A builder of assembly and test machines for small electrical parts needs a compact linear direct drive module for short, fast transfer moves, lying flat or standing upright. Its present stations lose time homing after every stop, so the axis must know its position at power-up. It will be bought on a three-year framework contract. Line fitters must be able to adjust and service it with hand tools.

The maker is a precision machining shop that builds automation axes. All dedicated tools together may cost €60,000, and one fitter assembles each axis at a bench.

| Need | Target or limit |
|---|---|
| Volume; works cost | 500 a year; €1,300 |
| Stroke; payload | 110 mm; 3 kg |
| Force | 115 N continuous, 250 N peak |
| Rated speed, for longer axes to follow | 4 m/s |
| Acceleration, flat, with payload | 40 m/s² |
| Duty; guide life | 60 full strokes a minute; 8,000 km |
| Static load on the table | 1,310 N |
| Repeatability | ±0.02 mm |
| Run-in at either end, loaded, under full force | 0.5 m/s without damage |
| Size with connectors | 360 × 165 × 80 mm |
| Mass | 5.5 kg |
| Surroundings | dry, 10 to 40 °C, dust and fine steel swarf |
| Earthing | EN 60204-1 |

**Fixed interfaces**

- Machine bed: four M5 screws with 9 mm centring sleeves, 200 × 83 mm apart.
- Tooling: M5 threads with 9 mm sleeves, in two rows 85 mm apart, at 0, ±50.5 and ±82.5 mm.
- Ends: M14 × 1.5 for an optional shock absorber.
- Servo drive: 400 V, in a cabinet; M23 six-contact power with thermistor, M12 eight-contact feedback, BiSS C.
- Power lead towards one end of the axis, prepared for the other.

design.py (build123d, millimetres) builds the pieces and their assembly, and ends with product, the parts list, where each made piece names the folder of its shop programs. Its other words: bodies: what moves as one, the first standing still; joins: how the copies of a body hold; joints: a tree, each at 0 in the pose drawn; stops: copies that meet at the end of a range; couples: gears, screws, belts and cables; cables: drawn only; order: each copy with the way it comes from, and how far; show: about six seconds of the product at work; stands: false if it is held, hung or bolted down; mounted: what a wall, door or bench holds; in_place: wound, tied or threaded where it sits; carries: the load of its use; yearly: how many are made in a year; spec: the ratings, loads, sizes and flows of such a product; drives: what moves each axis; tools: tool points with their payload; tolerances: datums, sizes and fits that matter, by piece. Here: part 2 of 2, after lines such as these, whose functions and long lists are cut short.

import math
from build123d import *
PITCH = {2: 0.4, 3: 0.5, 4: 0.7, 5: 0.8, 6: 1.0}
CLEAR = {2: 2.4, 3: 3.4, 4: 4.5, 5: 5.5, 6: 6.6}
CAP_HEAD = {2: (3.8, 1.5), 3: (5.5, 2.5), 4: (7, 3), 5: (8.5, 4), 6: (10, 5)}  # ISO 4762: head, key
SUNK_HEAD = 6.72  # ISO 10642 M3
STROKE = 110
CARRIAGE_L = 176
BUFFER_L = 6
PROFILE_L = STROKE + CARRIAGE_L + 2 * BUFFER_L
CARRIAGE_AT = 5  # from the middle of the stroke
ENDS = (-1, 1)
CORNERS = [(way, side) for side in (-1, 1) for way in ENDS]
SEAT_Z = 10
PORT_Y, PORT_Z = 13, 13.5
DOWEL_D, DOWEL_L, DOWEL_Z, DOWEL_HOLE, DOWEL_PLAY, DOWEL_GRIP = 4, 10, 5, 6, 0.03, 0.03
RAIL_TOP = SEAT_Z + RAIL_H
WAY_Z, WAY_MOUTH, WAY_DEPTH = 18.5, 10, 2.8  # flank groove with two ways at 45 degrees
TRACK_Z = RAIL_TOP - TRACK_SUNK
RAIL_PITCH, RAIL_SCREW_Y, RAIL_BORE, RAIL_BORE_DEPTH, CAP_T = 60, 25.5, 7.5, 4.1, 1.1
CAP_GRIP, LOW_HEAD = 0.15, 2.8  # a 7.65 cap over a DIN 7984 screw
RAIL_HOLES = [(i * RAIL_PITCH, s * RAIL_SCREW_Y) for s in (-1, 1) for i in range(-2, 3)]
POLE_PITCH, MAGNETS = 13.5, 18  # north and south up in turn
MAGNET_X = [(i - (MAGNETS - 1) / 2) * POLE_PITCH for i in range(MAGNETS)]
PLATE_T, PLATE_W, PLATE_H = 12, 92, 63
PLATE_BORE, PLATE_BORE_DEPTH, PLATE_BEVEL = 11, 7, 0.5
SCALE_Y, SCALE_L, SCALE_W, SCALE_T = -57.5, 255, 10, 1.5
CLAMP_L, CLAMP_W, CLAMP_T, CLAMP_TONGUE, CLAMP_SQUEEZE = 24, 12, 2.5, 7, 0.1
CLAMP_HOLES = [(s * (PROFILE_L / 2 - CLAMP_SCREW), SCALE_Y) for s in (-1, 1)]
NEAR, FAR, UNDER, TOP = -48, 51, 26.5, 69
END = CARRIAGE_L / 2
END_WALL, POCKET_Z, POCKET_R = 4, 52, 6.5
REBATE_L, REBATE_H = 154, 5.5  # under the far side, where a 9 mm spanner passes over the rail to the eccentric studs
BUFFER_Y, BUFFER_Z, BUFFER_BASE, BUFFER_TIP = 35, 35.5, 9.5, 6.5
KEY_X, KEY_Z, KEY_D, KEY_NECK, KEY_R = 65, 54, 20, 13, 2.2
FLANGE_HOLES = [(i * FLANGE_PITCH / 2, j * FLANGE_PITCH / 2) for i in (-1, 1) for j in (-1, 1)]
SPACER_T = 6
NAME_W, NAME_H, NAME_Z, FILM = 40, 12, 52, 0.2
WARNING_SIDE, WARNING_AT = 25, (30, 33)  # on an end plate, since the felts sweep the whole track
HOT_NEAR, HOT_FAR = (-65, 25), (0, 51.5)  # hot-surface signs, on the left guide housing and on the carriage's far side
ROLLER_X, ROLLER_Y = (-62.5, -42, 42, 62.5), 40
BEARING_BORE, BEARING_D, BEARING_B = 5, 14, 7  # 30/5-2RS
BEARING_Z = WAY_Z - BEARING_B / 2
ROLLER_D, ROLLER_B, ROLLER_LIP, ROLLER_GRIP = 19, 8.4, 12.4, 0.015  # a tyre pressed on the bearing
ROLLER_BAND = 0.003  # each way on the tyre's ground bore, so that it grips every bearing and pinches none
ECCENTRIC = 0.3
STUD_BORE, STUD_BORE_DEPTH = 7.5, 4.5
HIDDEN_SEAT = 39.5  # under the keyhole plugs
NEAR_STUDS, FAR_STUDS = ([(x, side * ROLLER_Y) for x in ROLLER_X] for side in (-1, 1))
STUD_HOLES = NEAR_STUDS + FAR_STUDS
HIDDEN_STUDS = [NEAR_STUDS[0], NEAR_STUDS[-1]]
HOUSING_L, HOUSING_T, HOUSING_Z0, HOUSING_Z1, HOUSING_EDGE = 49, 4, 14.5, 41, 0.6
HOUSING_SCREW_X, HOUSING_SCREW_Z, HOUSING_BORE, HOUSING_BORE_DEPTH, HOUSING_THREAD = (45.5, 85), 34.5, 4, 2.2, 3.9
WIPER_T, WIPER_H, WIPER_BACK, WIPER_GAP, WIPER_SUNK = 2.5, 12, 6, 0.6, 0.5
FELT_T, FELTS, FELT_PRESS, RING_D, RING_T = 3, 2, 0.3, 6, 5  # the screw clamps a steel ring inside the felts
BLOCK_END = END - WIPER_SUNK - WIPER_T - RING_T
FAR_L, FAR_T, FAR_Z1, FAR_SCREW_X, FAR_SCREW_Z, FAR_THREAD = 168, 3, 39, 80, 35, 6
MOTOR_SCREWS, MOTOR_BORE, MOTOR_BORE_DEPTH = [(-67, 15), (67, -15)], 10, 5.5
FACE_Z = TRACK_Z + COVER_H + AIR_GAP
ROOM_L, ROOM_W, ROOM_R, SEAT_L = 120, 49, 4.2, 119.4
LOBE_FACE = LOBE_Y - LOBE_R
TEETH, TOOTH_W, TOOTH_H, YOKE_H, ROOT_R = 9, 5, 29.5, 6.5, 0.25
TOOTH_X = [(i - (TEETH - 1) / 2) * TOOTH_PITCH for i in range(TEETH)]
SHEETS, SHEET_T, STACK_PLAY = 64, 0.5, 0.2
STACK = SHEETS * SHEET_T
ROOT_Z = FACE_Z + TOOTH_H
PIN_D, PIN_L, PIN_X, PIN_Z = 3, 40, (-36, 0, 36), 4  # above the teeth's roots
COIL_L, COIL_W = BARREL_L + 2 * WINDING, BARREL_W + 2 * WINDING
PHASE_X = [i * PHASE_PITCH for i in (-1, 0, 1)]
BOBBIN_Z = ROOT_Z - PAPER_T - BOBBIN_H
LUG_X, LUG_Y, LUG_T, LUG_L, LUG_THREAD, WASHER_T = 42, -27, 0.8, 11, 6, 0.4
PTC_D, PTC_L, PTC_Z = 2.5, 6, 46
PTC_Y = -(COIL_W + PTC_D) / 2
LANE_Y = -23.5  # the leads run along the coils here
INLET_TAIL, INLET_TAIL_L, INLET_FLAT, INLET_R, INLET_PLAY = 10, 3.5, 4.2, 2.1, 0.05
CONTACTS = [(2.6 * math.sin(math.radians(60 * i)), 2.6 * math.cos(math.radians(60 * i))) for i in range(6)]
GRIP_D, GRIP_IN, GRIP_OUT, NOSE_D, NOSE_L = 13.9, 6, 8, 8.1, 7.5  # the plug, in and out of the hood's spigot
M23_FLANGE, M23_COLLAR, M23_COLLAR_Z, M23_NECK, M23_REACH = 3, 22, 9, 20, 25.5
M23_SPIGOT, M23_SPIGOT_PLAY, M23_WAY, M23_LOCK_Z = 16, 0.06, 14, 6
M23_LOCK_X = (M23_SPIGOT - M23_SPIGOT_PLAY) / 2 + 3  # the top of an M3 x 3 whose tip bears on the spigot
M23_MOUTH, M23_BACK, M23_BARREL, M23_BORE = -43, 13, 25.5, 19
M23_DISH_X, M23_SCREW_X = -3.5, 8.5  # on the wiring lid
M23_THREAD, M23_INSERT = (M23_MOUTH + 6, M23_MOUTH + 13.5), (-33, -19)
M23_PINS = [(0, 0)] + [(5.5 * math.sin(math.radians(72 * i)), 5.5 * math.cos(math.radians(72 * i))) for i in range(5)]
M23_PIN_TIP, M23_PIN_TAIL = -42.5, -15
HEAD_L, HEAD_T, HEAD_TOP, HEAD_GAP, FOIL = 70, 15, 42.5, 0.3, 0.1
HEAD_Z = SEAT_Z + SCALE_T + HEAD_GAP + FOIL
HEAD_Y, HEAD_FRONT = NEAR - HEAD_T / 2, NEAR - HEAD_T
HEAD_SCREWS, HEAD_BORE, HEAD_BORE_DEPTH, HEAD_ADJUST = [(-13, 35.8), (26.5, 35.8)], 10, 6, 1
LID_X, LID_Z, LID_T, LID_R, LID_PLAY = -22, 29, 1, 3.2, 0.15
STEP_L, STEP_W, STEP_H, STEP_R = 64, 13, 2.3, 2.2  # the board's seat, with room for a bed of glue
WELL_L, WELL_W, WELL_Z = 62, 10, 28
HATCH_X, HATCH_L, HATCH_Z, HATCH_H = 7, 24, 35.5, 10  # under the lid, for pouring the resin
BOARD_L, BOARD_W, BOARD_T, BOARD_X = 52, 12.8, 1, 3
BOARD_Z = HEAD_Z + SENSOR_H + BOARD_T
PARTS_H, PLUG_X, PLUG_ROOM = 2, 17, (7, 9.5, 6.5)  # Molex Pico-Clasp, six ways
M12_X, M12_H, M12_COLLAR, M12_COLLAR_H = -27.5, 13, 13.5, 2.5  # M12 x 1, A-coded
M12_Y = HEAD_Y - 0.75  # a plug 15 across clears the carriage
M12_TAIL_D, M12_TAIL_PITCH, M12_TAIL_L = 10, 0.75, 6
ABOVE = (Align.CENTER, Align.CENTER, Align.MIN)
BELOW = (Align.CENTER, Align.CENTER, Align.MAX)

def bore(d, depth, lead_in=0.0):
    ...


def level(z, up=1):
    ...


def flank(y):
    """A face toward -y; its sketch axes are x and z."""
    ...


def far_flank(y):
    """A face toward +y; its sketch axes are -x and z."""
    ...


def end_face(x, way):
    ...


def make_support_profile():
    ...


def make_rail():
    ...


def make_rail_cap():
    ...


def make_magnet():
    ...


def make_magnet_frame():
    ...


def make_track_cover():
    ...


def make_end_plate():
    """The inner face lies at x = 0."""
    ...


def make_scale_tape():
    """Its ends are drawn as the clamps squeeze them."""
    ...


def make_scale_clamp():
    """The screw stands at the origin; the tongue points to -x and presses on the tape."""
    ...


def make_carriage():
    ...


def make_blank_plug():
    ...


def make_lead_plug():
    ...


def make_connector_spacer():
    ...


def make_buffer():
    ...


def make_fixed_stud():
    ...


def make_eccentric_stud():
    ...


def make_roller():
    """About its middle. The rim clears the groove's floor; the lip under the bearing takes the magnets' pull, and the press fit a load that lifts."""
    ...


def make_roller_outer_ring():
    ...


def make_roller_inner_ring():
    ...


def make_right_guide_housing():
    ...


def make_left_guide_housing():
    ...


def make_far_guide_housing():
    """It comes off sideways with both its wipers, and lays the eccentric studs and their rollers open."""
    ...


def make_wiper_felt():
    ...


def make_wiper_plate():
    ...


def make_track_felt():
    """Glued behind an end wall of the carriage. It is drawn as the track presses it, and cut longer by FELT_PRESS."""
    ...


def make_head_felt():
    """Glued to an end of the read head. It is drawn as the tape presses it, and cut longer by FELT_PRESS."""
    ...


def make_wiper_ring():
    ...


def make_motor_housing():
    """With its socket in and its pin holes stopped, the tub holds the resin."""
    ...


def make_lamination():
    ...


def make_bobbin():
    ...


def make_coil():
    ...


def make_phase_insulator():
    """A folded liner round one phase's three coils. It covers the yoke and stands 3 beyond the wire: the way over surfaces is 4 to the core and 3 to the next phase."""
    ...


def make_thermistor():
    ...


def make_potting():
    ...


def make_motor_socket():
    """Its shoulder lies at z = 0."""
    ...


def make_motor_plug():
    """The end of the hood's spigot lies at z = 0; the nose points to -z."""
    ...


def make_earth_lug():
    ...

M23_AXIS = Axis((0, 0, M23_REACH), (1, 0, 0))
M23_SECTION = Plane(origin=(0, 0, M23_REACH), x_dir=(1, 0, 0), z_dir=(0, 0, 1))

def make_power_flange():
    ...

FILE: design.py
def make_power_connector():
    """The angled hood; its spigot goes into the flange's collar, where a set screw locks it."""
    r, m = M23_BARREL / 2, M23_MOUTH
    flat = M23_REACH + r - 1
    with BuildPart() as hood:
        with BuildSketch(M23_SECTION):  # nose, M23 x 1 thread, seal groove, collar and barrel
            Polygon((m, 0), (m, 10.9), (m + 5.5, 10.9), (M23_THREAD[0], 11.5), (M23_THREAD[1], 11.5), (M23_THREAD[1], 10.5), (m + 15.5, 10.5), (m + 15.5, r - 0.3), (m + 17.5, r - 0.3),
                    (m + 17.5, 11.5), (m + 18.5, 11.5), (m + 19.5, r), (M23_BACK, r), (M23_BACK, 0), align=None)
        revolve(axis=M23_AXIS)
        with BuildSketch(), Locations((M23_BACK - 0.2, 0)):  # the tail is round about the neck
            SlotOverall(M23_BACK - m + 2 * r, M23_BARREL + 0.4, align=(Align.MAX, Align.CENTER))
        extrude(amount=M23_REACH + M23_BARREL, mode=Mode.INTERSECT)
        with Locations((m, 0, M23_REACH)), GridLocations(0, 24, 1, 2):  # flats on the thread, for a quick-lock nut
            Box(M23_THREAD[1] - m, 2, r, align=(Align.MIN, Align.CENTER, Align.CENTER), mode=Mode.SUBTRACT)
        with Locations((m + 21, 0, M23_REACH - 6)):  # the lower half's square shoulders end in the lid's seam
            Box(24, M23_BARREL - 0.4, 5, align=(Align.MIN, Align.CENTER, Align.MIN))
        with Locations((m + 28, 0, M23_REACH - 6)):  # the lid's two catches
            Box(4.5, M23_BARREL + 0.8, 4, align=(Align.MIN, Align.CENTER, Align.MIN))
        with Locations(Plane.YZ.offset(m + 21)), Locations((0, M23_REACH)):
            with PolarLocations(r, 2):  # seam
                Box(1, 0.4, 24, align=ABOVE, mode=Mode.SUBTRACT)
            for start in (18, 123):  # grip grooves on both sides of the lid
                with PolarLocations(r, 4, start_angle=start, angular_range=52):
                    Box(1.6, 1.4, 23, align=ABOVE, mode=Mode.SUBTRACT)
        with Locations((m + 19.5, 0, flat)):  # flat of the wiring lid
            Box(M23_BACK - m, 14, 2, align=(Align.MIN, Align.CENTER, Align.MIN), mode=Mode.SUBTRACT)
        with Locations((M23_DISH_X, 0, flat)):
            bore(9, 0.6)
        with Locations((M23_SCREW_X, 0, flat)):  # the lid's screw
            bore(5.5, 1)
            Cylinder(2.2, 1, align=BELOW)
        with BuildSketch(level(flat)), Locations((M23_SCREW_X, 0)):
            RegularPolygon(1, 6, major_radius=False)
        extrude(amount=-0.9, mode=Mode.SUBTRACT)
        with Locations(level(M23_COLLAR_Z)):
            Cylinder(M23_NECK / 2, M23_REACH - M23_COLLAR_Z, align=ABOVE)
            Cylinder((M23_SPIGOT - M23_SPIGOT_PLAY) / 2, M23_COLLAR_Z, align=BELOW)
        with Locations(end_face(m, -1)), Locations((0, M23_REACH)):
            bore(M23_BORE, M23_WAY / 2 + 0.5 - m)
        Cylinder(M23_WAY / 2, M23_REACH, align=ABOVE, mode=Mode.SUBTRACT)
    return hood.part


def make_power_insert():
    with BuildPart() as insert:
        with BuildSketch(M23_SECTION):
            Polygon((M23_INSERT[1], 0), (M23_INSERT[1], M23_BORE / 2), (M23_MOUTH, M23_BORE / 2), (M23_MOUTH, 10.6), (M23_MOUTH - 0.3, 10.6),
                    (M23_MOUTH - 0.3, M23_BORE / 2 - 0.4), (M23_INSERT[0], M23_BORE / 2 - 0.4), (M23_INSERT[0], 0), align=None)
        revolve(axis=M23_AXIS)
        with Locations(end_face(M23_INSERT[1], 1)), Locations((0, M23_REACH)), Locations(*M23_PINS):
            bore(2, M23_INSERT[1] - M23_INSERT[0])
    return insert.part


def make_power_pin():
    with BuildPart() as pin:
        with Locations((M23_PIN_TIP, 0, 0)):
            Cylinder(1, M23_PIN_TAIL - M23_PIN_TIP, rotation=(0, 90, 0), align=ABOVE)
        fillet(pin.edges().sort_by(Axis.X)[0], 0.8)
    return pin.part


def make_power_seal():
    with BuildPart() as seal:
        with BuildSketch(M23_SECTION), Locations((M23_MOUTH + 14.5, 11.5)):
            Circle(1)
        revolve(axis=M23_AXIS)
    return seal.part


# ================================================================ read head
def head_bores():
    with BuildSketch() as slots:
        with Locations(*HEAD_SCREWS):
            SlotCenterToCenter(HEAD_ADJUST, HEAD_BORE, rotation=90)
    return slots.sketch


def lid_outline(play, past=0.0):
    with BuildSketch() as outline:
        with Locations((LID_X + play, LID_Z + play)):
            Rectangle(HEAD_L / 2 - LID_X - play + past, HEAD_TOP - LID_Z - play + past, align=Align.MIN)
        fillet(outline.vertices().group_by(Axis.X)[0].sort_by(Axis.Y)[0], LID_R - play)
    return outline.sketch


def make_head_housing():
    with BuildPart() as housing:
        with Locations((0, HEAD_Y, HEAD_Z)):
            Box(HEAD_L, HEAD_T, HEAD_TOP - HEAD_Z, align=ABOVE)
        for x, length, width, radius, top in ((0, STEP_L, STEP_W, STEP_R, HEAD_Z + STEP_H), (0, WELL_L, WELL_W, ROOM_R, WELL_Z), (HATCH_X, HATCH_L, WELL_W, ROOM_R, HATCH_Z)):
            with BuildSketch(level(HEAD_Z)), Locations((x, HEAD_Y)):
                RectangleRounded(length, width, radius)
            extrude(amount=top - HEAD_Z, mode=Mode.SUBTRACT)
        extrude(flank(HEAD_FRONT) * lid_outline(0, 1), amount=LID_T, dir=(0, 1, 0), mode=Mode.SUBTRACT)
        extrude(flank(HEAD_FRONT) * head_bores(), amount=HEAD_BORE_DEPTH, dir=(0, 1, 0), mode=Mode.SUBTRACT)
        with BuildSketch(flank(HEAD_FRONT)), Locations(*HEAD_SCREWS):  # slots set the gap to the scale
            SlotCenterToCenter(HEAD_ADJUST, CLEAR[5], rotation=90)
        extrude(amount=-HEAD_T, mode=Mode.SUBTRACT)
        with BuildSketch(flank(HEAD_FRONT)), Locations((HATCH_X, HATCH_Z)):
            RectangleRounded(HATCH_L, HATCH_H, ROOM_R)
        extrude(amount=-HEAD_T / 2, mode=Mode.SUBTRACT)
        with Locations((M12_X, M12_Y, HEAD_TOP)):
            bore(M12_TAIL_D, M12_TAIL_L + 1.5)
            bore(M12_TAIL_D - M12_TAIL_PITCH, HEAD_TOP - WELL_Z + 1)
    return housing.part


def make_head_lid():
    with BuildPart() as lid:
        extrude(lid_outline(LID_PLAY) - head_bores(), amount=LID_T, dir=(0, 0, 1))
    return lid.part


def make_head_foil():
    with BuildPart() as foil:
        Box(HEAD_L - 0.6, HEAD_T - 0.6, FOIL, align=BELOW)
    return foil.part


def make_sensor_board():
    with BuildPart() as board:
        with BuildSketch():
            Rectangle(BOARD_L, BOARD_W)
        extrude(amount=BOARD_T)
    return board.part


def make_head_potting():
    """Poured through the hatch once the signal is tested; it holds the lead and seals the board."""
    with BuildPart() as resin:
        with BuildSketch(level(BOARD_Z)), Locations((0, HEAD_Y)):
            RectangleRounded(WELL_L, WELL_W, ROOM_R)
        extrude(amount=WELL_Z - 1 - BOARD_Z)
        with Locations((BOARD_X, HEAD_Y, BOARD_Z)):
            Box(BOARD_L, WELL_W, PARTS_H, align=ABOVE, mode=Mode.SUBTRACT)
        with Locations((PLUG_X, HEAD_Y, BOARD_Z)):
            Box(*PLUG_ROOM, align=ABOVE, mode=Mode.SUBTRACT)
    return resin.part


def make_signal_connector():
    with BuildPart() as shell:
        with BuildSketch():
            Circle(M12_COLLAR / 2)
            Rectangle(M12_COLLAR, 13, mode=Mode.INTERSECT)
        extrude(amount=M12_COLLAR_H)
        Cylinder(6, M12_H, align=ABOVE)
        chamfer(shell.edges().sort_by(Axis.Z)[-1], 0.8)
        Cylinder(M12_TAIL_D / 2, M12_TAIL_L, align=BELOW)
        with Locations(level(M12_H)):
            bore(9, M12_H - 2)
            bore(7.5, M12_H + M12_TAIL_L)
    return shell.part


def make_signal_insert():
    with BuildPart() as insert:
        with Locations(level(2)):
            Cylinder(4.5, M12_H - 2, align=ABOVE)
            Cylinder(3.75, HEAD_TOP - WELL_Z + 3, align=BELOW)
        with Locations(level(WELL_Z - HEAD_TOP - 1, -1)):  # a sleeve round the solder cups guards the wires
            bore(6.3, HEAD_TOP - WELL_Z - M12_TAIL_L)
        with Locations(level(M12_H)):
            bore(8.3, 8)
        with Locations(level(M12_H - 8)):
            Cylinder(0.4, 6, align=ABOVE)
            with PolarLocations(2.75, 7):
                Cylinder(0.4, 6, align=ABOVE)
            with Locations((-4, 0)):  # the A coding's key
                Box(1.2, 1, 7, align=ABOVE)
    return insert.part


# ================================================================ labels and fasteners
def make_name_label():
    with BuildPart() as label:
        with BuildSketch():
            RectangleRounded(NAME_W, NAME_H, 2.5)
        extrude(amount=FILM)
    return label.part


def make_warning_label():
    with BuildPart() as label:
        with BuildSketch() as outline:
            RegularPolygon(WARNING_SIDE / math.sqrt(3), 3, rotation=90)
            fillet(outline.vertices(), 1.5)
        extrude(amount=FILM / 2)
    return label.part


def screw(size, length, head, key, top):
    """A shank, the head's half section, and a hexagon socket sunk from top."""
    with BuildPart() as part:
        with BuildSketch(Plane.XZ):
            Polygon((0, -length), (0.38 * size, -length), (size / 2, 0.12 * size - length), *head, (0, top), align=None)
        revolve(axis=Axis.Z)
        with BuildSketch(level(top)):
            RegularPolygon(key / 2, 6, major_radius=False)
        extrude(amount=-0.55 * min(size, top or size), mode=Mode.SUBTRACT)
    return part.part


def make_cap_screw(size, length):
    head, key = CAP_HEAD[size]
    return screw(size, length, [(size / 2, 0), (head / 2, 0), (head / 2, 0.9 * size), (head / 2 - 0.08 * size, size)], key, size)


def make_low_head_screw(length):
    return screw(4, length, [(2, 0), (3.5, 0), (3.5, LOW_HEAD - 0.3), (3.2, LOW_HEAD)], 2.5, LOW_HEAD)


def make_button_screw(length):
    return screw(3, length, [(1.5, 0), (2.85, 0), (2.85, 0.25), (2.6, 0.66), (2.05, 1.25), (1.3, 1.65)], 2, 1.65)


def make_sunk_screw(length):
    return screw(3, length, [(1.5, 1.5 - SUNK_HEAD / 2), (SUNK_HEAD / 2, 0)], 2, 0)


def make_set_screw(length):
    return screw(3, length, [(1.5, 0)], 1.5, 0)


def make_thin_nut():
    with BuildPart() as nut:
        with BuildSketch():
            RegularPolygon(4, 6, major_radius=False)
            Circle(2.5, mode=Mode.SUBTRACT)
        extrude(amount=2.5)
    return nut.part


def make_lock_washer():
    with BuildPart() as washer:
        with BuildSketch():
            Circle(2.9)
            Circle(1.6, mode=Mode.SUBTRACT)
            with PolarLocations(2.9, 9):
                Rectangle(1.2, 0.4, mode=Mode.SUBTRACT)
        extrude(amount=WASHER_T)
    return washer.part


def make_dowel():
    with BuildPart() as dowel:
        Cylinder(DOWEL_D / 2, DOWEL_L, align=ABOVE)
        chamfer(dowel.edges().filter_by(GeomType.CIRCLE), 0.4)
    return dowel.part


def make_core_pin():
    with BuildPart() as pin:
        Cylinder(PIN_D / 2, PIN_L)
        chamfer(pin.edges().filter_by(GeomType.CIRCLE), 0.3)
        Cylinder(PIN_D / 2 - 0.6, PIN_L, mode=Mode.SUBTRACT)
        Box(PIN_D, 0.4, PIN_L, align=(Align.MIN, Align.CENTER, Align.CENTER), mode=Mode.SUBTRACT)
    return pin.part


# ================================================================ places
SLIDE = Pos(CARRIAGE_AT, 0, 0)
ROLLERS = [(x + ECCENTRIC * (y > 0), y) for x, y in STUD_HOLES]
CONNECTOR = SLIDE * flank(NEAR - SPACER_T).location * Pos(KEY_X, KEY_Z)


def on_flank(x, y, z):
    return SLIDE * flank(y).location * Pos(x, z)


def on_wiper(way, side, out):
    return SLIDE * Plane(origin=(way * (BLOCK_END + out), side * ROLLER_Y, WAY_Z), x_dir=(0, side, 0), z_dir=(way, 0, 0)).location


def on_felt(way, side, layer):
    """Its long edge is up; the felts are drawn at their free thickness."""
    return SLIDE * Plane(origin=(way * (BLOCK_END + (layer + 0.5) * RING_T / FELTS), side * ROLLER_Y, WAY_Z), x_dir=(0, side, 0), z_dir=(side, 0, 0)).location


def on_lug(out):
    return SLIDE * level(ROOT_Z - out, -1).location * Pos(LUG_X, -LUG_Y)


if __name__ == "__main__":
    end_plate, clamp, dowel, magnet, cap = make_end_plate(), make_scale_clamp(), make_dowel(), make_magnet(), make_rail_cap()
    fixed_stud, eccentric_stud, nut = make_fixed_stud(), make_eccentric_stud(), make_thin_nut()
    roller, outer_ring, inner_ring = make_roller(), make_roller_outer_ring(), make_roller_inner_ring()
    felt, wiper_ring, wiper_plate, buffer = make_wiper_felt(), make_wiper_ring(), make_wiper_plate(), make_buffer()
    lamination, bobbin, coil, paper, bead = make_lamination(), make_bobbin(), make_coil(), make_phase_insulator(), make_thermistor()
    core_pin, power_pin = make_core_pin(), make_power_pin()
    track_felt, head_felt, hot_label = make_track_felt(), make_head_felt(), make_warning_label()
    m2x5, m3x16, m4x10, m4x30, m4x35 = (make_cap_screw(*size) for size in ((2, 5), (3, 16), (4, 10), (4, 30), (4, 35)))
    m5x12, m5x20, m6x20 = (make_cap_screw(*size) for size in ((5, 12), (5, 20), (6, 20)))
    button_screw, sunk_screw, wiper_screw, rail_screw = make_button_screw(8), make_sunk_screw(8), make_sunk_screw(12), make_low_head_screw(20)
    assembly = Compound(children=[
        Location() * make_support_profile(),  # Support profile-1
        Pos(0, 0, SEAT_Z) * make_rail(),  # Rail-1
        *[Pos(x, y, RAIL_TOP - RAIL_BORE_DEPTH) * rail_screw for x, y in RAIL_HOLES],  # Rail screw
        *[Pos(x, y, RAIL_TOP) * cap for x, y in RAIL_HOLES],  # Rail cap
        Pos(0, 0, TRACK_Z) * make_magnet_frame(),  # Magnet frame-1
        *[Pos(x, 0, TRACK_Z) * magnet for x in MAGNET_X],  # Magnet
        Pos(0, 0, TRACK_Z) * make_track_cover(),  # Track cover-1
        end_face(-PROFILE_L / 2 - PLATE_T, -1).location * Pos(*WARNING_AT) * make_warning_label(),  # Warning label-1
        *[Pos(way * PROFILE_L / 2, 0, 0) * Rot(0, 0, 90 - 90 * way) * end_plate for way in ENDS],  # End plate
        *[end_face(way * (PROFILE_L - DOWEL_L) / 2, way).location * Pos(side * RAIL_SCREW_Y, DOWEL_Z) * dowel for way, side in CORNERS],  # Dowel
        *[end_face(way * (PROFILE_L / 2 + PLATE_T - PLATE_BORE_DEPTH), way).location * Pos(side * PORT_Y, PORT_Z) * m6x20 for way, side in CORNERS],  # End plate screw
        Pos(0, SCALE_Y, SEAT_Z) * make_scale_tape(),  # Scale tape-1
        *[Pos(x, y, SEAT_Z) * Rot(0, 0, 180 * (x < 0)) * clamp for x, y in CLAMP_HOLES],  # Scale clamp
        *[Pos(x, y, SEAT_Z + CLAMP_T) * sunk_screw for x, y in CLAMP_HOLES],  # Clamp screw
        SLIDE * make_carriage(),  # Carriage-1
        *[SLIDE * Pos(x, y, UNDER) * fixed_stud for x, y in NEAR_STUDS],  # Fixed stud
        *[SLIDE * Pos(x, y, UNDER + REBATE_H) * eccentric_stud for x, y in FAR_STUDS],  # Eccentric stud
        *[SLIDE * Pos(x, y, WAY_Z) * roller for x, y in ROLLERS],  # Roller
        *[SLIDE * Pos(x, y, BEARING_Z) * outer_ring for x, y in ROLLERS],  # Roller outer ring
        *[SLIDE * Pos(x, y, BEARING_Z) * inner_ring for x, y in ROLLERS],  # Roller inner ring
        *[SLIDE * Pos(x, y, BEARING_Z) * Rot(180, 0, 0) * nut for x, y in ROLLERS],  # Roller nut
        *[SLIDE * Pos(x, y, TOP - STUD_BORE_DEPTH) * m4x35 for x, y in NEAR_STUDS[1:-1]],  # Stud screw
        *[SLIDE * Pos(x, y, TOP - STUD_BORE_DEPTH) * m4x30 for x, y in FAR_STUDS],  # Eccentric screw
        *[SLIDE * Pos(x, y, HIDDEN_SEAT) * m4x10 for x, y in HIDDEN_STUDS],  # Short stud screw
        SLIDE * make_left_guide_housing(),  # Left guide housing-1
        SLIDE * make_right_guide_housing(),  # Right guide housing-1
        *[on_flank(way * x, NEAR - HOUSING_T + HOUSING_BORE_DEPTH, HOUSING_SCREW_Z) * m2x5 for way in ENDS for x in HOUSING_SCREW_X],  # Housing screw
        SLIDE * make_far_guide_housing(),  # Far guide housing-1
        *[SLIDE * far_flank(FAR + FAR_T).location * Pos(way * FAR_SCREW_X, FAR_SCREW_Z) * button_screw for way in ENDS],  # Far housing screw
        *[on_felt(way, side, layer) * felt for layer in range(FELTS) for way, side in CORNERS],  # Wiper felt
        *[on_wiper(way, side, 0) * wiper_ring for way, side in CORNERS],  # Wiper ring
        *[on_wiper(way, side, RING_T) * wiper_plate for way, side in CORNERS],  # Wiper plate
        *[on_wiper(way, side, RING_T + WIPER_T) * wiper_screw for way, side in CORNERS],  # Wiper screw
        *[SLIDE * end_face(way * END, way).location * Pos(side * BUFFER_Y, BUFFER_Z) * buffer for way, side in CORNERS],  # Buffer
        SLIDE * end_face(-END, -1).location * Pos(0, NAME_Z) * make_name_label(),  # Name label-1
        *[SLIDE * Pos(way * (END - END_WALL - FELT_T / 2), 0, 0) * track_felt for way in ENDS],  # Track felt
        *[place * hot_label for place in (on_flank(HOT_NEAR[0], NEAR - HOUSING_T, HOT_NEAR[1]), SLIDE * far_flank(FAR).location * Pos(*HOT_FAR))],  # Hot surface label
        SLIDE * make_motor_housing(),  # Motor housing-1
        *[on_flank(0, STACK / 2 - i * SHEET_T, ROOT_Z) * lamination for i in range(SHEETS)],  # Lamination
        *[SLIDE * Pos(x, 0, BOBBIN_Z) * bobbin for x in TOOTH_X],  # Bobbin
        *[SLIDE * Pos(x, 0, BOBBIN_Z) * coil for x in TOOTH_X],  # Coil
        *[SLIDE * Pos(x, 0, ROOT_Z) * paper for x in PHASE_X],  # Phase insulator
        *[on_flank(x, 0, ROOT_Z + PIN_Z) * core_pin for x in PIN_X],  # Core pin
        *[SLIDE * Pos(x, PTC_Y, PTC_Z) * bead for x in PHASE_X],  # Thermistor
        SLIDE * make_potting(),  # Potting-1
        on_lug(0) * make_earth_lug(),  # Earth lug-1
        on_lug(LUG_T) * make_lock_washer(),  # Lock washer-1
        on_lug(LUG_T + WASHER_T) * make_button_screw(6),  # Earth screw-1
        on_flank(KEY_X, LOBE_FACE, KEY_Z) * make_motor_socket(),  # Motor socket-1
        *[SLIDE * Pos(x, y, TOP - MOTOR_BORE_DEPTH) * m5x12 for x, y in MOTOR_SCREWS],  # Motor screw
        on_flank(-KEY_X, NEAR, KEY_Z) * make_blank_plug(),  # Blank plug-1
        on_flank(KEY_X, NEAR, KEY_Z) * make_lead_plug(),  # Lead plug-1
        on_flank(KEY_X, NEAR, KEY_Z) * make_connector_spacer(),  # Connector spacer-1
        CONNECTOR * make_motor_plug(),  # Motor plug-1
        CONNECTOR * make_power_flange(),  # Power flange-1
        CONNECTOR * make_power_connector(),  # Power connector-1
        CONNECTOR * make_power_insert(),  # Power insert-1
        *[CONNECTOR * Pos(0, u, M23_REACH + v) * power_pin for u, v in M23_PINS],  # Power pin
        CONNECTOR * make_power_seal(),  # Power seal-1
        *[CONNECTOR * Pos(x, y, M23_FLANGE) * m3x16 for x, y in FLANGE_HOLES],  # Flange screw
        CONNECTOR * end_face(M23_LOCK_X, 1).location * Pos(0, M23_LOCK_Z) * make_set_screw(3),  # Hood screw-1
        SLIDE * make_head_housing(),  # Head housing-1
        on_flank(0, HEAD_FRONT + LID_T, 0) * make_head_lid(),  # Head lid-1
        *[SLIDE * Pos(way * (HEAD_L + FELT_T) / 2, SCALE_Y, SEAT_Z + SCALE_T) * head_felt for way in ENDS],  # Head felt
        SLIDE * Pos(BOARD_X, HEAD_Y, BOARD_Z - BOARD_T) * make_sensor_board(),  # Sensor board-1
        SLIDE * Pos(0, HEAD_Y, HEAD_Z) * make_head_foil(),  # Head foil-1
        SLIDE * make_head_potting(),  # Head potting-1
        SLIDE * Pos(M12_X, M12_Y, HEAD_TOP) * make_signal_connector(),  # Signal connector-1
        SLIDE * Pos(M12_X, M12_Y, HEAD_TOP) * make_signal_insert(),  # Signal insert-1
        *[on_flank(x, HEAD_FRONT + HEAD_BORE_DEPTH, z) * m5x20 for x, z in HEAD_SCREWS],  # Head screw
    ])


# ================================================================ product
def copies(name, last, first=1):
    return [f"{name}-{i}" for i in range(first, last + 1)]


def made(name, material, finish):
    return {name: {"folder": name.lower().replace(" ", "_"), "material": material, "finish": finish}}


def put(names, way, travel):
    return {"put": [names] if isinstance(names, str) else names, "from": way, "travel": travel}


def thread(male, d, pitch, start, end):
    return {"male": male, "d": d, "pitch": pitch, "from": start, "to": end}


def wire(d, colour, *points):
    """A lead on the carriage through (place, direction) pairs."""
    return {"d": d, "finish": colour, "through": [["carriage", [x + CARRIAGE_AT, y, z], list(way)] for (x, y, z), way in points]}


def hood_lead(d, colour, pin, contact):
    """From an M23 contact's tail round the elbow to the back of the motor plug."""
    (u, v), (x, z) = M23_PINS[pin], CONTACTS[contact]
    return wire(d, colour, ((KEY_X + M23_PIN_TAIL, NEAR - SPACER_T - M23_REACH - v, KEY_Z + u), RIGHT), ((KEY_X + x, NEAR - SPACER_T - GRIP_IN, KEY_Z + z), BACK))


def from_socket(contact, z):
    """From a contact's tail out of the lobe into the lane beside the coils."""
    x, rise = CONTACTS[contact]
    return [((KEY_X + x, LOBE_FACE + INLET_TAIL_L, KEY_Z + rise), BACK), ((KEY_X + x - 6, LANE_Y, z), LEFT)]


def phase_lead(colour, contact, tooth, z):
    return wire(1.5, colour, *from_socket(contact, z), ((TOOTH_X[tooth] + 4.5, LANE_Y, z), LEFT), ((TOOTH_X[tooth], -COIL_W / 2, z), BACK))


def to_bead(i):
    return [((PHASE_X[i] + 12, LANE_Y, PTC_Z), LEFT), ((PHASE_X[i] + PTC_L / 2, PTC_Y, PTC_Z), LEFT)]


def from_bead(i):
    return [((PHASE_X[i] - PTC_L / 2, PTC_Y, PTC_Z), LEFT), ((PHASE_X[i] - 12, LANE_Y, PTC_Z), LEFT)]


def link(a, b, side, z):
    """A sleeved wire from the end of one coil to the end of another."""
    y, out = side * COIL_W / 2, -side * LANE_Y
    return wire(0.8, "copper", ((TOOTH_X[a], y, z), (0, side, 0)), ((TOOTH_X[a] + 4, out, z), RIGHT), ((TOOTH_X[b] - 4, out, z), RIGHT), ((TOOTH_X[b], y, z), (0, -side, 0)))


def wiper_steps(i):
    way = [CORNERS[i - 1][0], 0, 0]
    return [put(name, way, 16) for name in (f"Wiper felt-{i}", f"Wiper felt-{i + 4}", f"Wiper ring-{i}", f"Wiper plate-{i}", f"Wiper screw-{i}")]


UP, DOWN, FRONT, BACK, LEFT, RIGHT = [0, 0, 1], [0, 0, -1], [0, -1, 0], [0, 1, 0], [-1, 0, 0], [1, 0, 0]
ALUMINIUM, BRIGHT, ANTHRACITE, BLACK = "aluminium 6061-T6", "aluminium", "#47454b anodised aluminium", "#232226 anodised aluminium"
BEARING = "double-row angular contact ball bearing 30/5-2RS, 5 x 14 x 7, C 1.8 kN, C0 0.95 kN"
M23 = "power connector M23, 6 pins, angled, 630 V, 30 A"
M12 = "signal connector M12 A, 8 pins, panel, 30 V, 2 A, up to 105 C"
STUDS = copies("Fixed stud", 4) + copies("Eccentric stud", 4)
POWER = ["Power connector-1", "Power insert-1", "Power seal-1", *copies("Power pin", 6)]
MOVING = {"Carriage": 1, "Fixed stud": 4, "Eccentric stud": 4, "Roller inner ring": 8, "Roller nut": 8, "Stud screw": 2, "Eccentric screw": 4, "Short stud screw": 2,
          "Left guide housing": 1, "Right guide housing": 1, "Housing screw": 4, "Far guide housing": 1, "Far housing screw": 2,
          "Wiper felt": 4 * FELTS, "Wiper ring": 4, "Wiper plate": 4, "Wiper screw": 4, "Buffer": 4, "Name label": 1, "Track felt": 2, "Hot surface label": 2,
          "Motor housing": 1, "Lamination": SHEETS, "Bobbin": TEETH, "Coil": TEETH, "Phase insulator": 3, "Core pin": 3, "Thermistor": 3, "Potting": 1,
          "Earth lug": 1, "Lock washer": 1, "Earth screw": 1, "Motor socket": 1, "Motor screw": 2,
          "Blank plug": 1, "Lead plug": 1, "Connector spacer": 1, "Motor plug": 1, "Power flange": 1, "Power connector": 1, "Power insert": 1, "Power pin": 6, "Power seal": 1, "Flange screw": 4, "Hood screw": 1,
          "Head housing": 1, "Head lid": 1, "Sensor board": 1, "Head foil": 1, "Head potting": 1, "Head felt": 2, "Signal connector": 1, "Signal insert": 1, "Head screw": 2}
TO_LEFT, TO_RIGHT = -STROKE / 2 - CARRIAGE_AT, STROKE / 2 - CARRIAGE_AT

product = {
    "name": "Linear direct drive module",
    "yearly": 500,
    "pieces": {
        **made("Support profile", "aluminium 6063-T6", BRIGHT),
        **made("Rail", "steel C45", "steel"),
        **made("Magnet frame", "ABS", "black plastic"),
        **made("Track cover", "stainless steel 304", "stainless steel"),
        **made("End plate", ALUMINIUM, BRIGHT),
        **made("Scale clamp", "aluminium 7075-T6", "#6b655b anodised aluminium"),
        **made("Carriage", ALUMINIUM, ANTHRACITE),
        **made("Fixed stud", "alloy steel 42CrMo4", "blackened steel"),
        **made("Eccentric stud", "alloy steel 42CrMo4", "blackened steel"),
        **made("Roller", "bearing steel 100Cr6", "steel"),
        **made("Left guide housing", ALUMINIUM, BLACK),
        **made("Right guide housing", ALUMINIUM, BLACK),
        **made("Far guide housing", ALUMINIUM, BLACK),
        **made("Wiper felt", "felt", "dark grey felt"),
        **made("Track felt", "felt", "dark grey felt"),
        **made("Head felt", "felt", "dark grey felt"),
        **made("Wiper plate", "stainless steel 304", "stainless steel"),
        **made("Buffer", "TPU", "#0f55a8 plastic"),
        **made("Motor housing", ALUMINIUM, ANTHRACITE),
        **made("Lamination", "electrical steel M400-50A", "steel"),
        **made("Bobbin", "PA6-GF30 V0", "#e6dfc8 plastic"),
        **made("Blank plug", ALUMINIUM, ANTHRACITE),
        **made("Lead plug", ALUMINIUM, ANTHRACITE),
        **made("Connector spacer", ALUMINIUM, BRIGHT),
        **made("Head housing", ALUMINIUM, BRIGHT),
        **made("Head lid", "aluminium 5052-H32", BRIGHT),
        **made("Sensor board", "FR4", "green plastic"),
        "Magnet": {"bought": "block magnet NdFeB N48H 32 x 11.5 x 4, nickel plated", "material": "neodymium", "finish": "nickel", "grams": 11},
        # Two tracks of 64 and 63 pole pairs in 256 mm: their phase difference names every place. The Hall elements lie 0.95 over the rubber, in 23 mT.
        "Scale tape": {"bought": "magnetic nonius scale tape 10 mm, two tracks, 2 mm poles, with cover strip, self-adhesive", "material": "rubber on steel", "finish": "#57514a plastic", "grams": 17},
        "Rail cap": {"bought": "rail cap C4, 7.65 x 1.1", "material": "acetal (POM)", "finish": "light grey plastic", "grams": 0.07},
        # With 3 kg on the table each bearing carries 90 N along and 90 N across its axis, for some 12,000 km; under 1310 N, 250 N each way.
        "Roller outer ring": {"bought": BEARING, "material": "bearing steel 100Cr6", "finish": "steel", "grams": 4.5},
        "Roller inner ring": {"bought": BEARING, "material": "bearing steel 100Cr6", "finish": "steel", "grams": 1.1},
        # The wire is bought and wound here in layers, the middle coil of each three the other way round; a coil is drawn as a solid
        "Coil": {"bought": "enamelled copper wire 0.56, grade 2, class H, 170 turns, 1.05 ohm", "material": "copper", "finish": "copper", "grams": 33.5},
        "Thermistor": {"bought": "bead of a triple PTC thermistor 130 C, DIN 44082, sleeved for 2.5 kV", "material": "ceramic", "finish": "blue plastic", "grams": 0.3},
        # Cast under vacuum, the resin also fills the gaps between the coils and round the yoke, and buries the leads
        "Potting": {"bought": "epoxy vacuum casting resin, class F, 1 W/mK", "material": "epoxy", "finish": "black plastic", "grams": 83},
        "Motor socket": {"bought": "panel socket M12 M-coded, 5 + PE, male, sealed, 630 V, 8 A, up to 125 C", "material": "brass, nickel plated", "finish": "nickel", "grams": 6},
        "Motor plug": {"bought": "plug M12 M-coded, 5 + PE, female, without nut, with leads, 630 V, 8 A, up to 125 C", "material": "PA6-GF30 V0", "finish": "black plastic", "grams": 4},
        "Earth lug": {"bought": "bare ring terminal 1 mm2, M3", "material": "copper, tinned", "finish": "tin", "grams": 0.5},
        "Core pin": {"bought": "slotted spring pin ISO 8752 3 x 40", "material": "spring steel", "finish": "blackened steel", "grams": 1.4},
        "Wiper ring": {"bought": "steel spacer ring 3.2 x 6 x 5", "material": "mild steel S235", "finish": "zinc steel", "grams": 0.8},
        "Phase insulator": {"bought": "aramid slot liner paper 0.13, cut and creased", "material": "aramid paper", "finish": "#e8e0c0 plastic", "grams": 0.4},
        "Lock washer": {"bought": "serrated lock washer DIN 6798 A, M3", "material": "spring steel", "finish": "zinc steel", "grams": 0.05},
        # Hood, insert, pins and seal are sold as one receptacle; its outer thread and that of the M12 are drawn plain
        "Power flange": {"bought": "loose flange 25 x 25 with locking thread, for an angled M23 connector", "material": "zinc, nickel plated", "finish": "nickel", "grams": 14,
                         "threads": [thread(False, 3, PITCH[3], [M23_COLLAR / 2, 0, M23_LOCK_Z], [M23_SPIGOT / 2, 0, M23_LOCK_Z])]},
        "Power connector": {"bought": M23, "material": "zinc, nickel plated", "finish": "nickel", "grams": 67},
        "Power insert": {"bought": M23, "material": "PA6-GF30 V0", "finish": "#4a1c14 plastic", "grams": 6},
        "Power pin": {"bought": M23, "material": "brass, gold plated", "finish": "gold", "grams": 0.7},
        "Power seal": {"bought": M23, "material": "rubber FKM", "finish": "black rubber", "grams": 0.4},
        "Signal connector": {"bought": M12, "material": "brass, nickel plated", "finish": "nickel", "grams": 8, "threads": [thread(True, M12_TAIL_D, M12_TAIL_PITCH, [0, 0, 0], [0, 0, -M12_TAIL_L])]},
        "Signal insert": {"bought": M12, "material": "PA6-GF30 V0", "finish": "black plastic", "grams": 1.5},
        "Head foil": {"bought": "stainless steel foil 0.1, self-adhesive", "material": "stainless steel 304", "finish": "stainless steel", "grams": 0.8},
        "Head potting": {"bought": "epoxy potting resin for electronics", "material": "epoxy", "finish": "black plastic", "grams": 9},
        "Name label": {"bought": "self-adhesive label 40 x 12", "material": "PET", "finish": "#0a6a9a plastic", "grams": 0.1},
        "Warning label": {"bought": "self-adhesive triangular label 25", "material": "PET", "finish": "#ecd98a plastic", "grams": 0.1},
        "Hot surface label": {"bought": "self-adhesive hot-surface sign, triangular, 25, up to 150 C", "material": "PET", "finish": "#ecd98a plastic", "grams": 0.1},
        # The roller nuts, and all screws but the earth screw, are set with medium threadlocker, which the joins leave out
        "Dowel": {"bought": "ISO2338 4x10"},
        "Roller nut": {"bought": "ISO4035 M5"},
        "Rail screw": {"bought": "low head socket screw DIN 7984 M4x20", "material": "steel 8.8", "finish": "zinc steel", "grams": 2.4, "threads": [thread(True, 4, PITCH[4], [0, 0, 0], [0, 0, -20])]},
        "End plate screw": {"bought": "ISO4762 M6x20", "finish": "zinc steel"},
        "Clamp screw": {"bought": "ISO10642 M3x8", "finish": "zinc steel"},
        "Stud screw": {"bought": "ISO4762 M4x35", "finish": "zinc steel"},
        "Eccentric screw": {"bought": "ISO4762 M4x30", "finish": "zinc steel"},
        "Short stud screw": {"bought": "ISO4762 M4x10", "finish": "zinc steel"},
        "Housing screw": {"bought": "ISO4762 M2x5", "finish": "blackened steel"},
        "Far housing screw": {"bought": "ISO7380 M3x8", "finish": "zinc steel"},

        "Wiper screw": {"bought": "ISO10642 M3x12", "finish": "zinc steel"},
        "Earth screw": {"bought": "ISO7380 M3x6", "finish": "zinc steel"},
        "Motor screw": {"bought": "ISO4762 M5x12", "finish": "zinc steel"},
        "Flange screw": {"bought": "ISO4762 M3x16", "finish": "zinc steel"},
        "Hood screw": {"bought": "ISO4026 M3x3", "finish": "zinc steel"},
        "Head screw": {"bought": "ISO4762 M5x20", "finish": "zinc steel"},
    },
    "bodies": {
        "frame": ["Support profile-1", "Rail-1"],
        "carriage": [copy for name, count in MOVING.items() for copy in copies(name, count)],
        **{f"roller {i}": [f"Roller-{i}", f"Roller outer ring-{i}"] for i in range(1, 9)},
    },
    "joins": [
        *[[cap, "Rail-1", "press"] for cap in copies("Rail cap", 10)],
        *[[magnet, "Rail-1", "glue"] for magnet in copies("Magnet", MAGNETS)],
        ["Magnet frame-1", "Rail-1", "glue"],
        *[["Track cover-1", magnet, "glue"] for magnet in copies("Magnet", MAGNETS)],
        ["Warning label-1", "End plate-1", "glue"],
        *[[felt, "Carriage-1", "glue"] for felt in copies("Track felt", 2)],  # in silicone, for the heat
        *[[felt, "Head housing-1", "glue"] for felt in copies("Head felt", 2)],
        ["Hot surface label-1", "Left guide housing-1", "glue"],
        ["Hot surface label-2", "Carriage-1", "glue"],
        ["Scale tape-1", "Support profile-1", "glue"],
        *[[dowel, "Support profile-1", "press"] for dowel in copies("Dowel", 4)],
        *[[buffer, "Carriage-1", "press"] for buffer in copies("Buffer", 4)],
        ["Name label-1", "Carriage-1", "glue"],
        ["Blank plug-1", "Carriage-1", "glue"],
        *[[f"Roller outer ring-{i}", f"Roller-{i}", "press"] for i in range(1, 9)],
        ["Motor socket-1", "Motor housing-1", "glue"],
        ["Motor plug-1", "Power connector-1", "glue"],  # in silicone, so that it gives as it finds the socket
        ["Power insert-1", "Power connector-1", "press"],
        ["Signal insert-1", "Signal connector-1", "press"],
        *[[f"Lamination-{i}", f"Lamination-{i + 1}", "glue"] for i in range(1, SHEETS)],  # bonding varnish, baked in the stack
        *[[pin, "Motor housing-1", "press"] for pin in copies("Core pin", 3)],
        *[[f"Coil-{i}", f"Bobbin-{i}", "linked"] for i in range(1, TEETH + 1)],
        *[[bobbin, "Potting-1", "glue"] for bobbin in copies("Bobbin", TEETH)],
        *[[paper, "Potting-1", "glue"] for paper in copies("Phase insulator", 3)],
        ["Potting-1", "Motor housing-1", "glue"],
        ["Potting-1", "Lamination-1", "glue"],
        *[[f"Thermistor-{i}", f"Coil-{3 * i - 1}", "glue"] for i in range(1, 4)],
        ["Sensor board-1", "Head housing-1", "glue"],
        ["Head foil-1", "Head housing-1", "glue"],
        ["Head potting-1", "Head housing-1", "glue"],
        ["Head lid-1", "Head housing-1", "glue"],
    ],
    "joints": [
        {"name": "stroke", "type": "slide", "on": "frame", "moves": "carriage", "at": [CARRIAGE_AT, 0, WAY_Z], "axis": RIGHT, "range": [TO_LEFT, TO_RIGHT]},
        *[{"name": f"roller {i}", "type": "hinge", "on": "carriage", "moves": f"roller {i}", "at": [x + CARRIAGE_AT, y, WAY_Z], "axis": UP} for i, (x, y) in enumerate(ROLLERS, 1)],
    ],
    # The drive knows the position from power-up and keeps fast moves off the ends; the buffers take a run-in at 0.5 m/s, and M14 shock absorbers are an option.
    # Nothing else stands proud of the carriage's end faces, so a harder blow goes straight into its body.
    "stops": [
        {"joint": "stroke", "at": TO_LEFT, "between": ["Buffer-1", "End plate-1"]},
        {"joint": "stroke", "at": TO_RIGHT, "between": ["Buffer-2", "End plate-2"]},
    ],
    "couples": [{"follows": f"roller {i}", "drive": "stroke", "between": [f"Roller-{i}", "Rail-1"], "friction": True} for i in range(1, 9)],
    # 3 x 510 turns x 0.945 x 0.89 T x 0.032 m x 1.41 = 58 N/A: 115 N at 1.98 A; the teeth then saturate, and 7.5 A gives over 250 N.
    # At 1.98 A (8 A/mm2) the winding loses 37 W cold and 53 W at 130 C. With 0.4 K/W to the table and 1.3 K/W from the bare carriage
    # it settles at 110 C in air of 25 C, and at the thermistor's 130 C in air of 40 C; tooling on the table lowers both.
    "drives": [{"joint": "stroke", "by": ["Magnet-10", "Coil-5"], "rated": 115, "peak": 250, "speed": 4000, "brake": False}],
    "tools": [{"on": "Carriage-1", "at": [CARRIAGE_AT, 0, TOP], "payload_kg": 3}],
    # Supply, from a servo drive in its own cabinet, whose stop circuit brakes the axis and then removes the force:
    #   motor rail, 3 x 400 V, 1.98 A rated, 7.5 A peak, with the drive's short-circuit and overload trips:
    #     M23 contacts U, V, W, ETFE leads of AWG 20 to the motor plug, and from the motor socket to coils 9, 6 and 3; three coils a phase, in star
    #   protective earth: M23 contact PE, AWG 20 by plug and socket to the lug in the motor housing; the lug's seat and the motor's ledges are masked in anodising,
    #     so earth and heat pass to the carriage; carriage and support each have an earthing thread of their own, on the far side
    #   thermistor input, 2.5 V, 1 mA: two M23 contacts, AWG 26 by plug and socket to three PTC beads in series, on coils 8, 5 and 2, one in each phase
    #   encoder rail, 5 V, 100 mA, with BiSS C clock and data pairs at RS-422 levels: six M12 contacts, a six-core FEP ribbon to J1 of the sensor board;
    #     the other two contacts sense the supply. The position is absolute and the board stores the commutation offset, so the axis needs no homing or phase search;
    "cables": [
        *[hood_lead(1.5, colour, pin, contact) for colour, pin, contact in (("black plastic", 4, 4), ("brown plastic", 0, 1), ("grey plastic", 5, 5), ("#9db52a plastic", 2, 0))],
        *[hood_lead(0.9, "white plastic", pin, contact) for pin, contact in ((1, 2), (3, 3))],
        phase_lead("black plastic", 4, 8, 52.4),
        phase_lead("brown plastic", 1, 5, 55.8),
        phase_lead("grey plastic", 5, 2, 54.1),
        wire(1.5, "#9db52a plastic", *from_socket(0, ROOT_Z - 1.6), ((LUG_X + LUG_L, LUG_Y, ROOT_Z - 1.6), LEFT)),
        wire(0.9, "white plastic", *from_socket(3, PTC_Z + 3.5), *to_bead(2)),
        *[wire(0.9, "white plastic", *from_bead(i), *to_bead(i - 1)) for i in (2, 1)],
        wire(0.9, "white plastic", *from_socket(2, PTC_Z + 5), ((PHASE_X[0] - 8, LANE_Y, PTC_Z + 5), LEFT), ((PHASE_X[0] - PTC_L / 2, PTC_Y, PTC_Z), RIGHT)),
        *[link(i, i + 1, 1, ROOT_Z - 4 - 3 * (i % 3)) for i in range(TEETH) if i % 3 < 2],
        link(0, 3, -1, FACE_Z + 8),
        link(3, 6, -1, FACE_Z + 8),
        wire(1, "grey plastic", ((M12_X, M12_Y, HEAD_TOP - M12_TAIL_L - 1), DOWN), ((M12_X, M12_Y, WELL_Z + 1), DOWN), ((M12_X + 4, HEAD_Y, WELL_Z - 2), RIGHT),
             ((PLUG_X + 8, HEAD_Y, WELL_Z - 2), RIGHT), ((PLUG_X + 8, HEAD_Y, WELL_Z - 8), LEFT), ((PLUG_X, HEAD_Y, BOARD_Z + 2), DOWN)),
    ],
    "order": [
        *[{"group": f"tyre {i}", "steps": [{"put": [f"Roller-{i}"]}, put([f"Roller inner ring-{i}", f"Roller outer ring-{i}"], UP, 10)]} for i in range(1, 9)],
        *[{"group": f"roller {i}", "steps": [{"put": [name]}, put(f"@tyre {i}", DOWN, 15), put(f"Roller nut-{i}", DOWN, 5)]} for i, name in enumerate(STUDS, 1)],
        *[{"group": f"coil {i}", "steps": [{"put": [f"Bobbin-{i}"]}, {"put": [f"Coil-{i}"], "in_place": "wound"}]} for i in range(1, TEETH + 1)],
        {"group": "core", "steps": [
            {"put": ["Lamination-1"]},
            *[put(sheet, FRONT, 3) for sheet in copies("Lamination", SHEETS, 2)],
            *[put(paper, DOWN, 32) for paper in copies("Phase insulator", 3)],
            *[put(f"@coil {i}", DOWN, 32) for i in range(1, TEETH + 1)],
            put(copies("Thermistor", 3), FRONT, 5)]},
        # The motor is wired to its socket and pinned, and both mouths of each pin hole are stopped with neutral silicone, since the pins are hollow.
        # It is then cast with the tub's mouth up, and tested at high voltage as a unit.
        {"group": "motor", "steps": [
            {"put": ["Motor housing-1"]}, put("Motor socket-1", FRONT, 8),
            put("Earth lug-1", DOWN, 32), put("Lock washer-1", DOWN, 32), put("Earth screw-1", DOWN, 38),
            put("@core", DOWN, 38), put(copies("Core pin", 3), FRONT, 60), {"put": ["Potting-1"], "in_place": "poured"}]},
        {"group": "hood", "steps": [{"put": POWER}, put("Motor plug-1", BACK, 10)]},
        # The felts are soaked in slideway oil, and are topped up through the carriage's oil holes.
        {"group": "left housing", "steps": [{"put": ["Left guide housing-1"]}, *wiper_steps(1)]},
        {"group": "right housing", "steps": [{"put": ["Right guide housing-1"]}, *wiper_steps(2)]},
        {"group": "far housing", "steps": [{"put": ["Far guide housing-1"]}, *wiper_steps(3), *wiper_steps(4)]},
        {"group": "slide", "steps": [
            {"put": ["Carriage-1"]},
            put(copies("Track felt", 2), DOWN, 20),
            *[put(f"@roller {i}", DOWN, 16) for i in range(1, 9)],
            put(copies("Stud screw", 2), UP, 42), put(copies("Short stud screw", 2), UP, 42), put(copies("Eccentric screw", 4), UP, 42),
            *[put([f"Buffer-{i}", f"Buffer-{i + 2}"], way, 10) for i, way in ((1, LEFT), (2, RIGHT))],
            put("Name label-1", LEFT, 8)]},
        # The ribbon, 80 long, hangs out of the open sole: it is plugged into the board in the open, and folds into the well as the board goes in.
        # A flat plate presses the board into a bed of epoxy paste on the step until the sensor is flush with the sole.
        {"group": "head", "steps": [
            {"put": ["Head housing-1"]}, put(["Signal connector-1", "Signal insert-1"], UP, 10), put("Sensor board-1", DOWN, 8), put("Head foil-1", DOWN, 3),
            {"put": ["Head potting-1"], "in_place": "poured"}, put("Head lid-1", FRONT, 4),
            put("Head felt-1", LEFT, 8), put("Head felt-2", RIGHT, 8)]},
        {"put": ["Support profile-1"]},
        put("Rail-1", UP, 15), put(copies("Rail screw", 10), UP, 28), put(copies("Rail cap", 10), UP, 4),
        put("Magnet frame-1", UP, 5), put(copies("Magnet", MAGNETS), UP, 6), put("Track cover-1", UP, 8),
        # The slide goes on without its motor, so the magnets do not pull. With the housings still off, a spanner turns each eccentric
        # until its roller just drags under a finger, and its screw locks it.
        put("@slide", RIGHT, (PROFILE_L + CARRIAGE_L) / 2 + BUFFER_L),
        *[step for i, way in ((1, LEFT), (2, RIGHT)) for step in (
            put([f"Dowel-{i}", f"Dowel-{i + 2}"], way, 10), put(f"End plate-{i}", way, 10), put([f"End plate screw-{i}", f"End plate screw-{i + 2}"], way, 30))],
        put("Warning label-1", LEFT, 3),
        put("@left housing", FRONT, 22), put("@right housing", FRONT, 22), put(copies("Housing screw", 4), FRONT, 10),
        put("@far housing", BACK, 25), put(copies("Far housing screw", 2), BACK, 12),
        # Three long M6 screws in its jacking threads lower the motor against the magnets' pull; the hood's plug then mates in one straight push.
        put("@motor", UP, 42), put(copies("Motor screw", 2), UP, 20),
        put(["Blank plug-1", "Lead plug-1"], FRONT, 20), put("Connector spacer-1", FRONT, 10),
        put("Power flange-1", FRONT, 10), put(copies("Flange screw", 4), FRONT, 22), put("@hood", FRONT, 28), put("Hood screw-1", RIGHT, 8),
        put("Scale tape-1", FRONT, 14), put(copies("Scale clamp", 2), UP, 6), put(copies("Clamp screw", 2), UP, 10),
        {"put": ["@head"], "path": [[0, -6, 0], [-20, 0, 0], [0, -45, 0]]}, put(copies("Head screw", 2), FRONT, 30),
        put("Hot surface label-1", FRONT, 3), put("Hot surface label-2", BACK, 3),
    ],
    "show": [
        {"move": {"stroke": TO_LEFT + 1}, "seconds": 1.2},
        {"move": {"stroke": TO_RIGHT - 1}, "seconds": 1.2},
        {"move": {"stroke": TO_LEFT / 2}, "seconds": 0.8},
        {"move": {"stroke": TO_RIGHT / 2}, "seconds": 0.6},
        {"move": {"stroke": TO_LEFT + 1}, "seconds": 1},
        {"move": {"stroke": 0}, "seconds": 1.2},
    ],
    "carries": [{"on": ["Carriage-1"], "newtons": 1310}],
    "spec": {"size": [PROFILE_L + 2 * PLATE_T, None, TOP], "grams": 4180, "volts": 400,
             "mates": [["End plate-1", "M14x1.5"], ["End plate-2", "M14x1.5"]],
             # The magnets pull the core down with 670 N when warm, taken as 900; a carriage with 3 kg that meets an end plate
             # at 0.5 m/s under peak force squeezes its two buffers by 2 mm.
             "loads": [{"on": "Motor housing-1", "newtons": 900, "way": DOWN},
                       {"on": "End plate-1", "newtons": 1500, "way": LEFT, "at": [-PROFILE_L / 2, 0, BUFFER_Z]}],
             # "rated" is the motor's peak force here, and "newtons" its continuous force
             "work": [{"drive": "stroke", "by": "motor", "out": "stroke", "travel": STROKE, "newtons": 115, "rated": 250}]},
    "tolerances": {"Roller": {"features": [{"at": [0, 0, 0], "d": BEARING_D - ROLLER_GRIP, "size": [-ROLLER_BAND, ROLLER_BAND]}]}},
    "mounted": ["Support profile-1"],
    "stands": False,
}
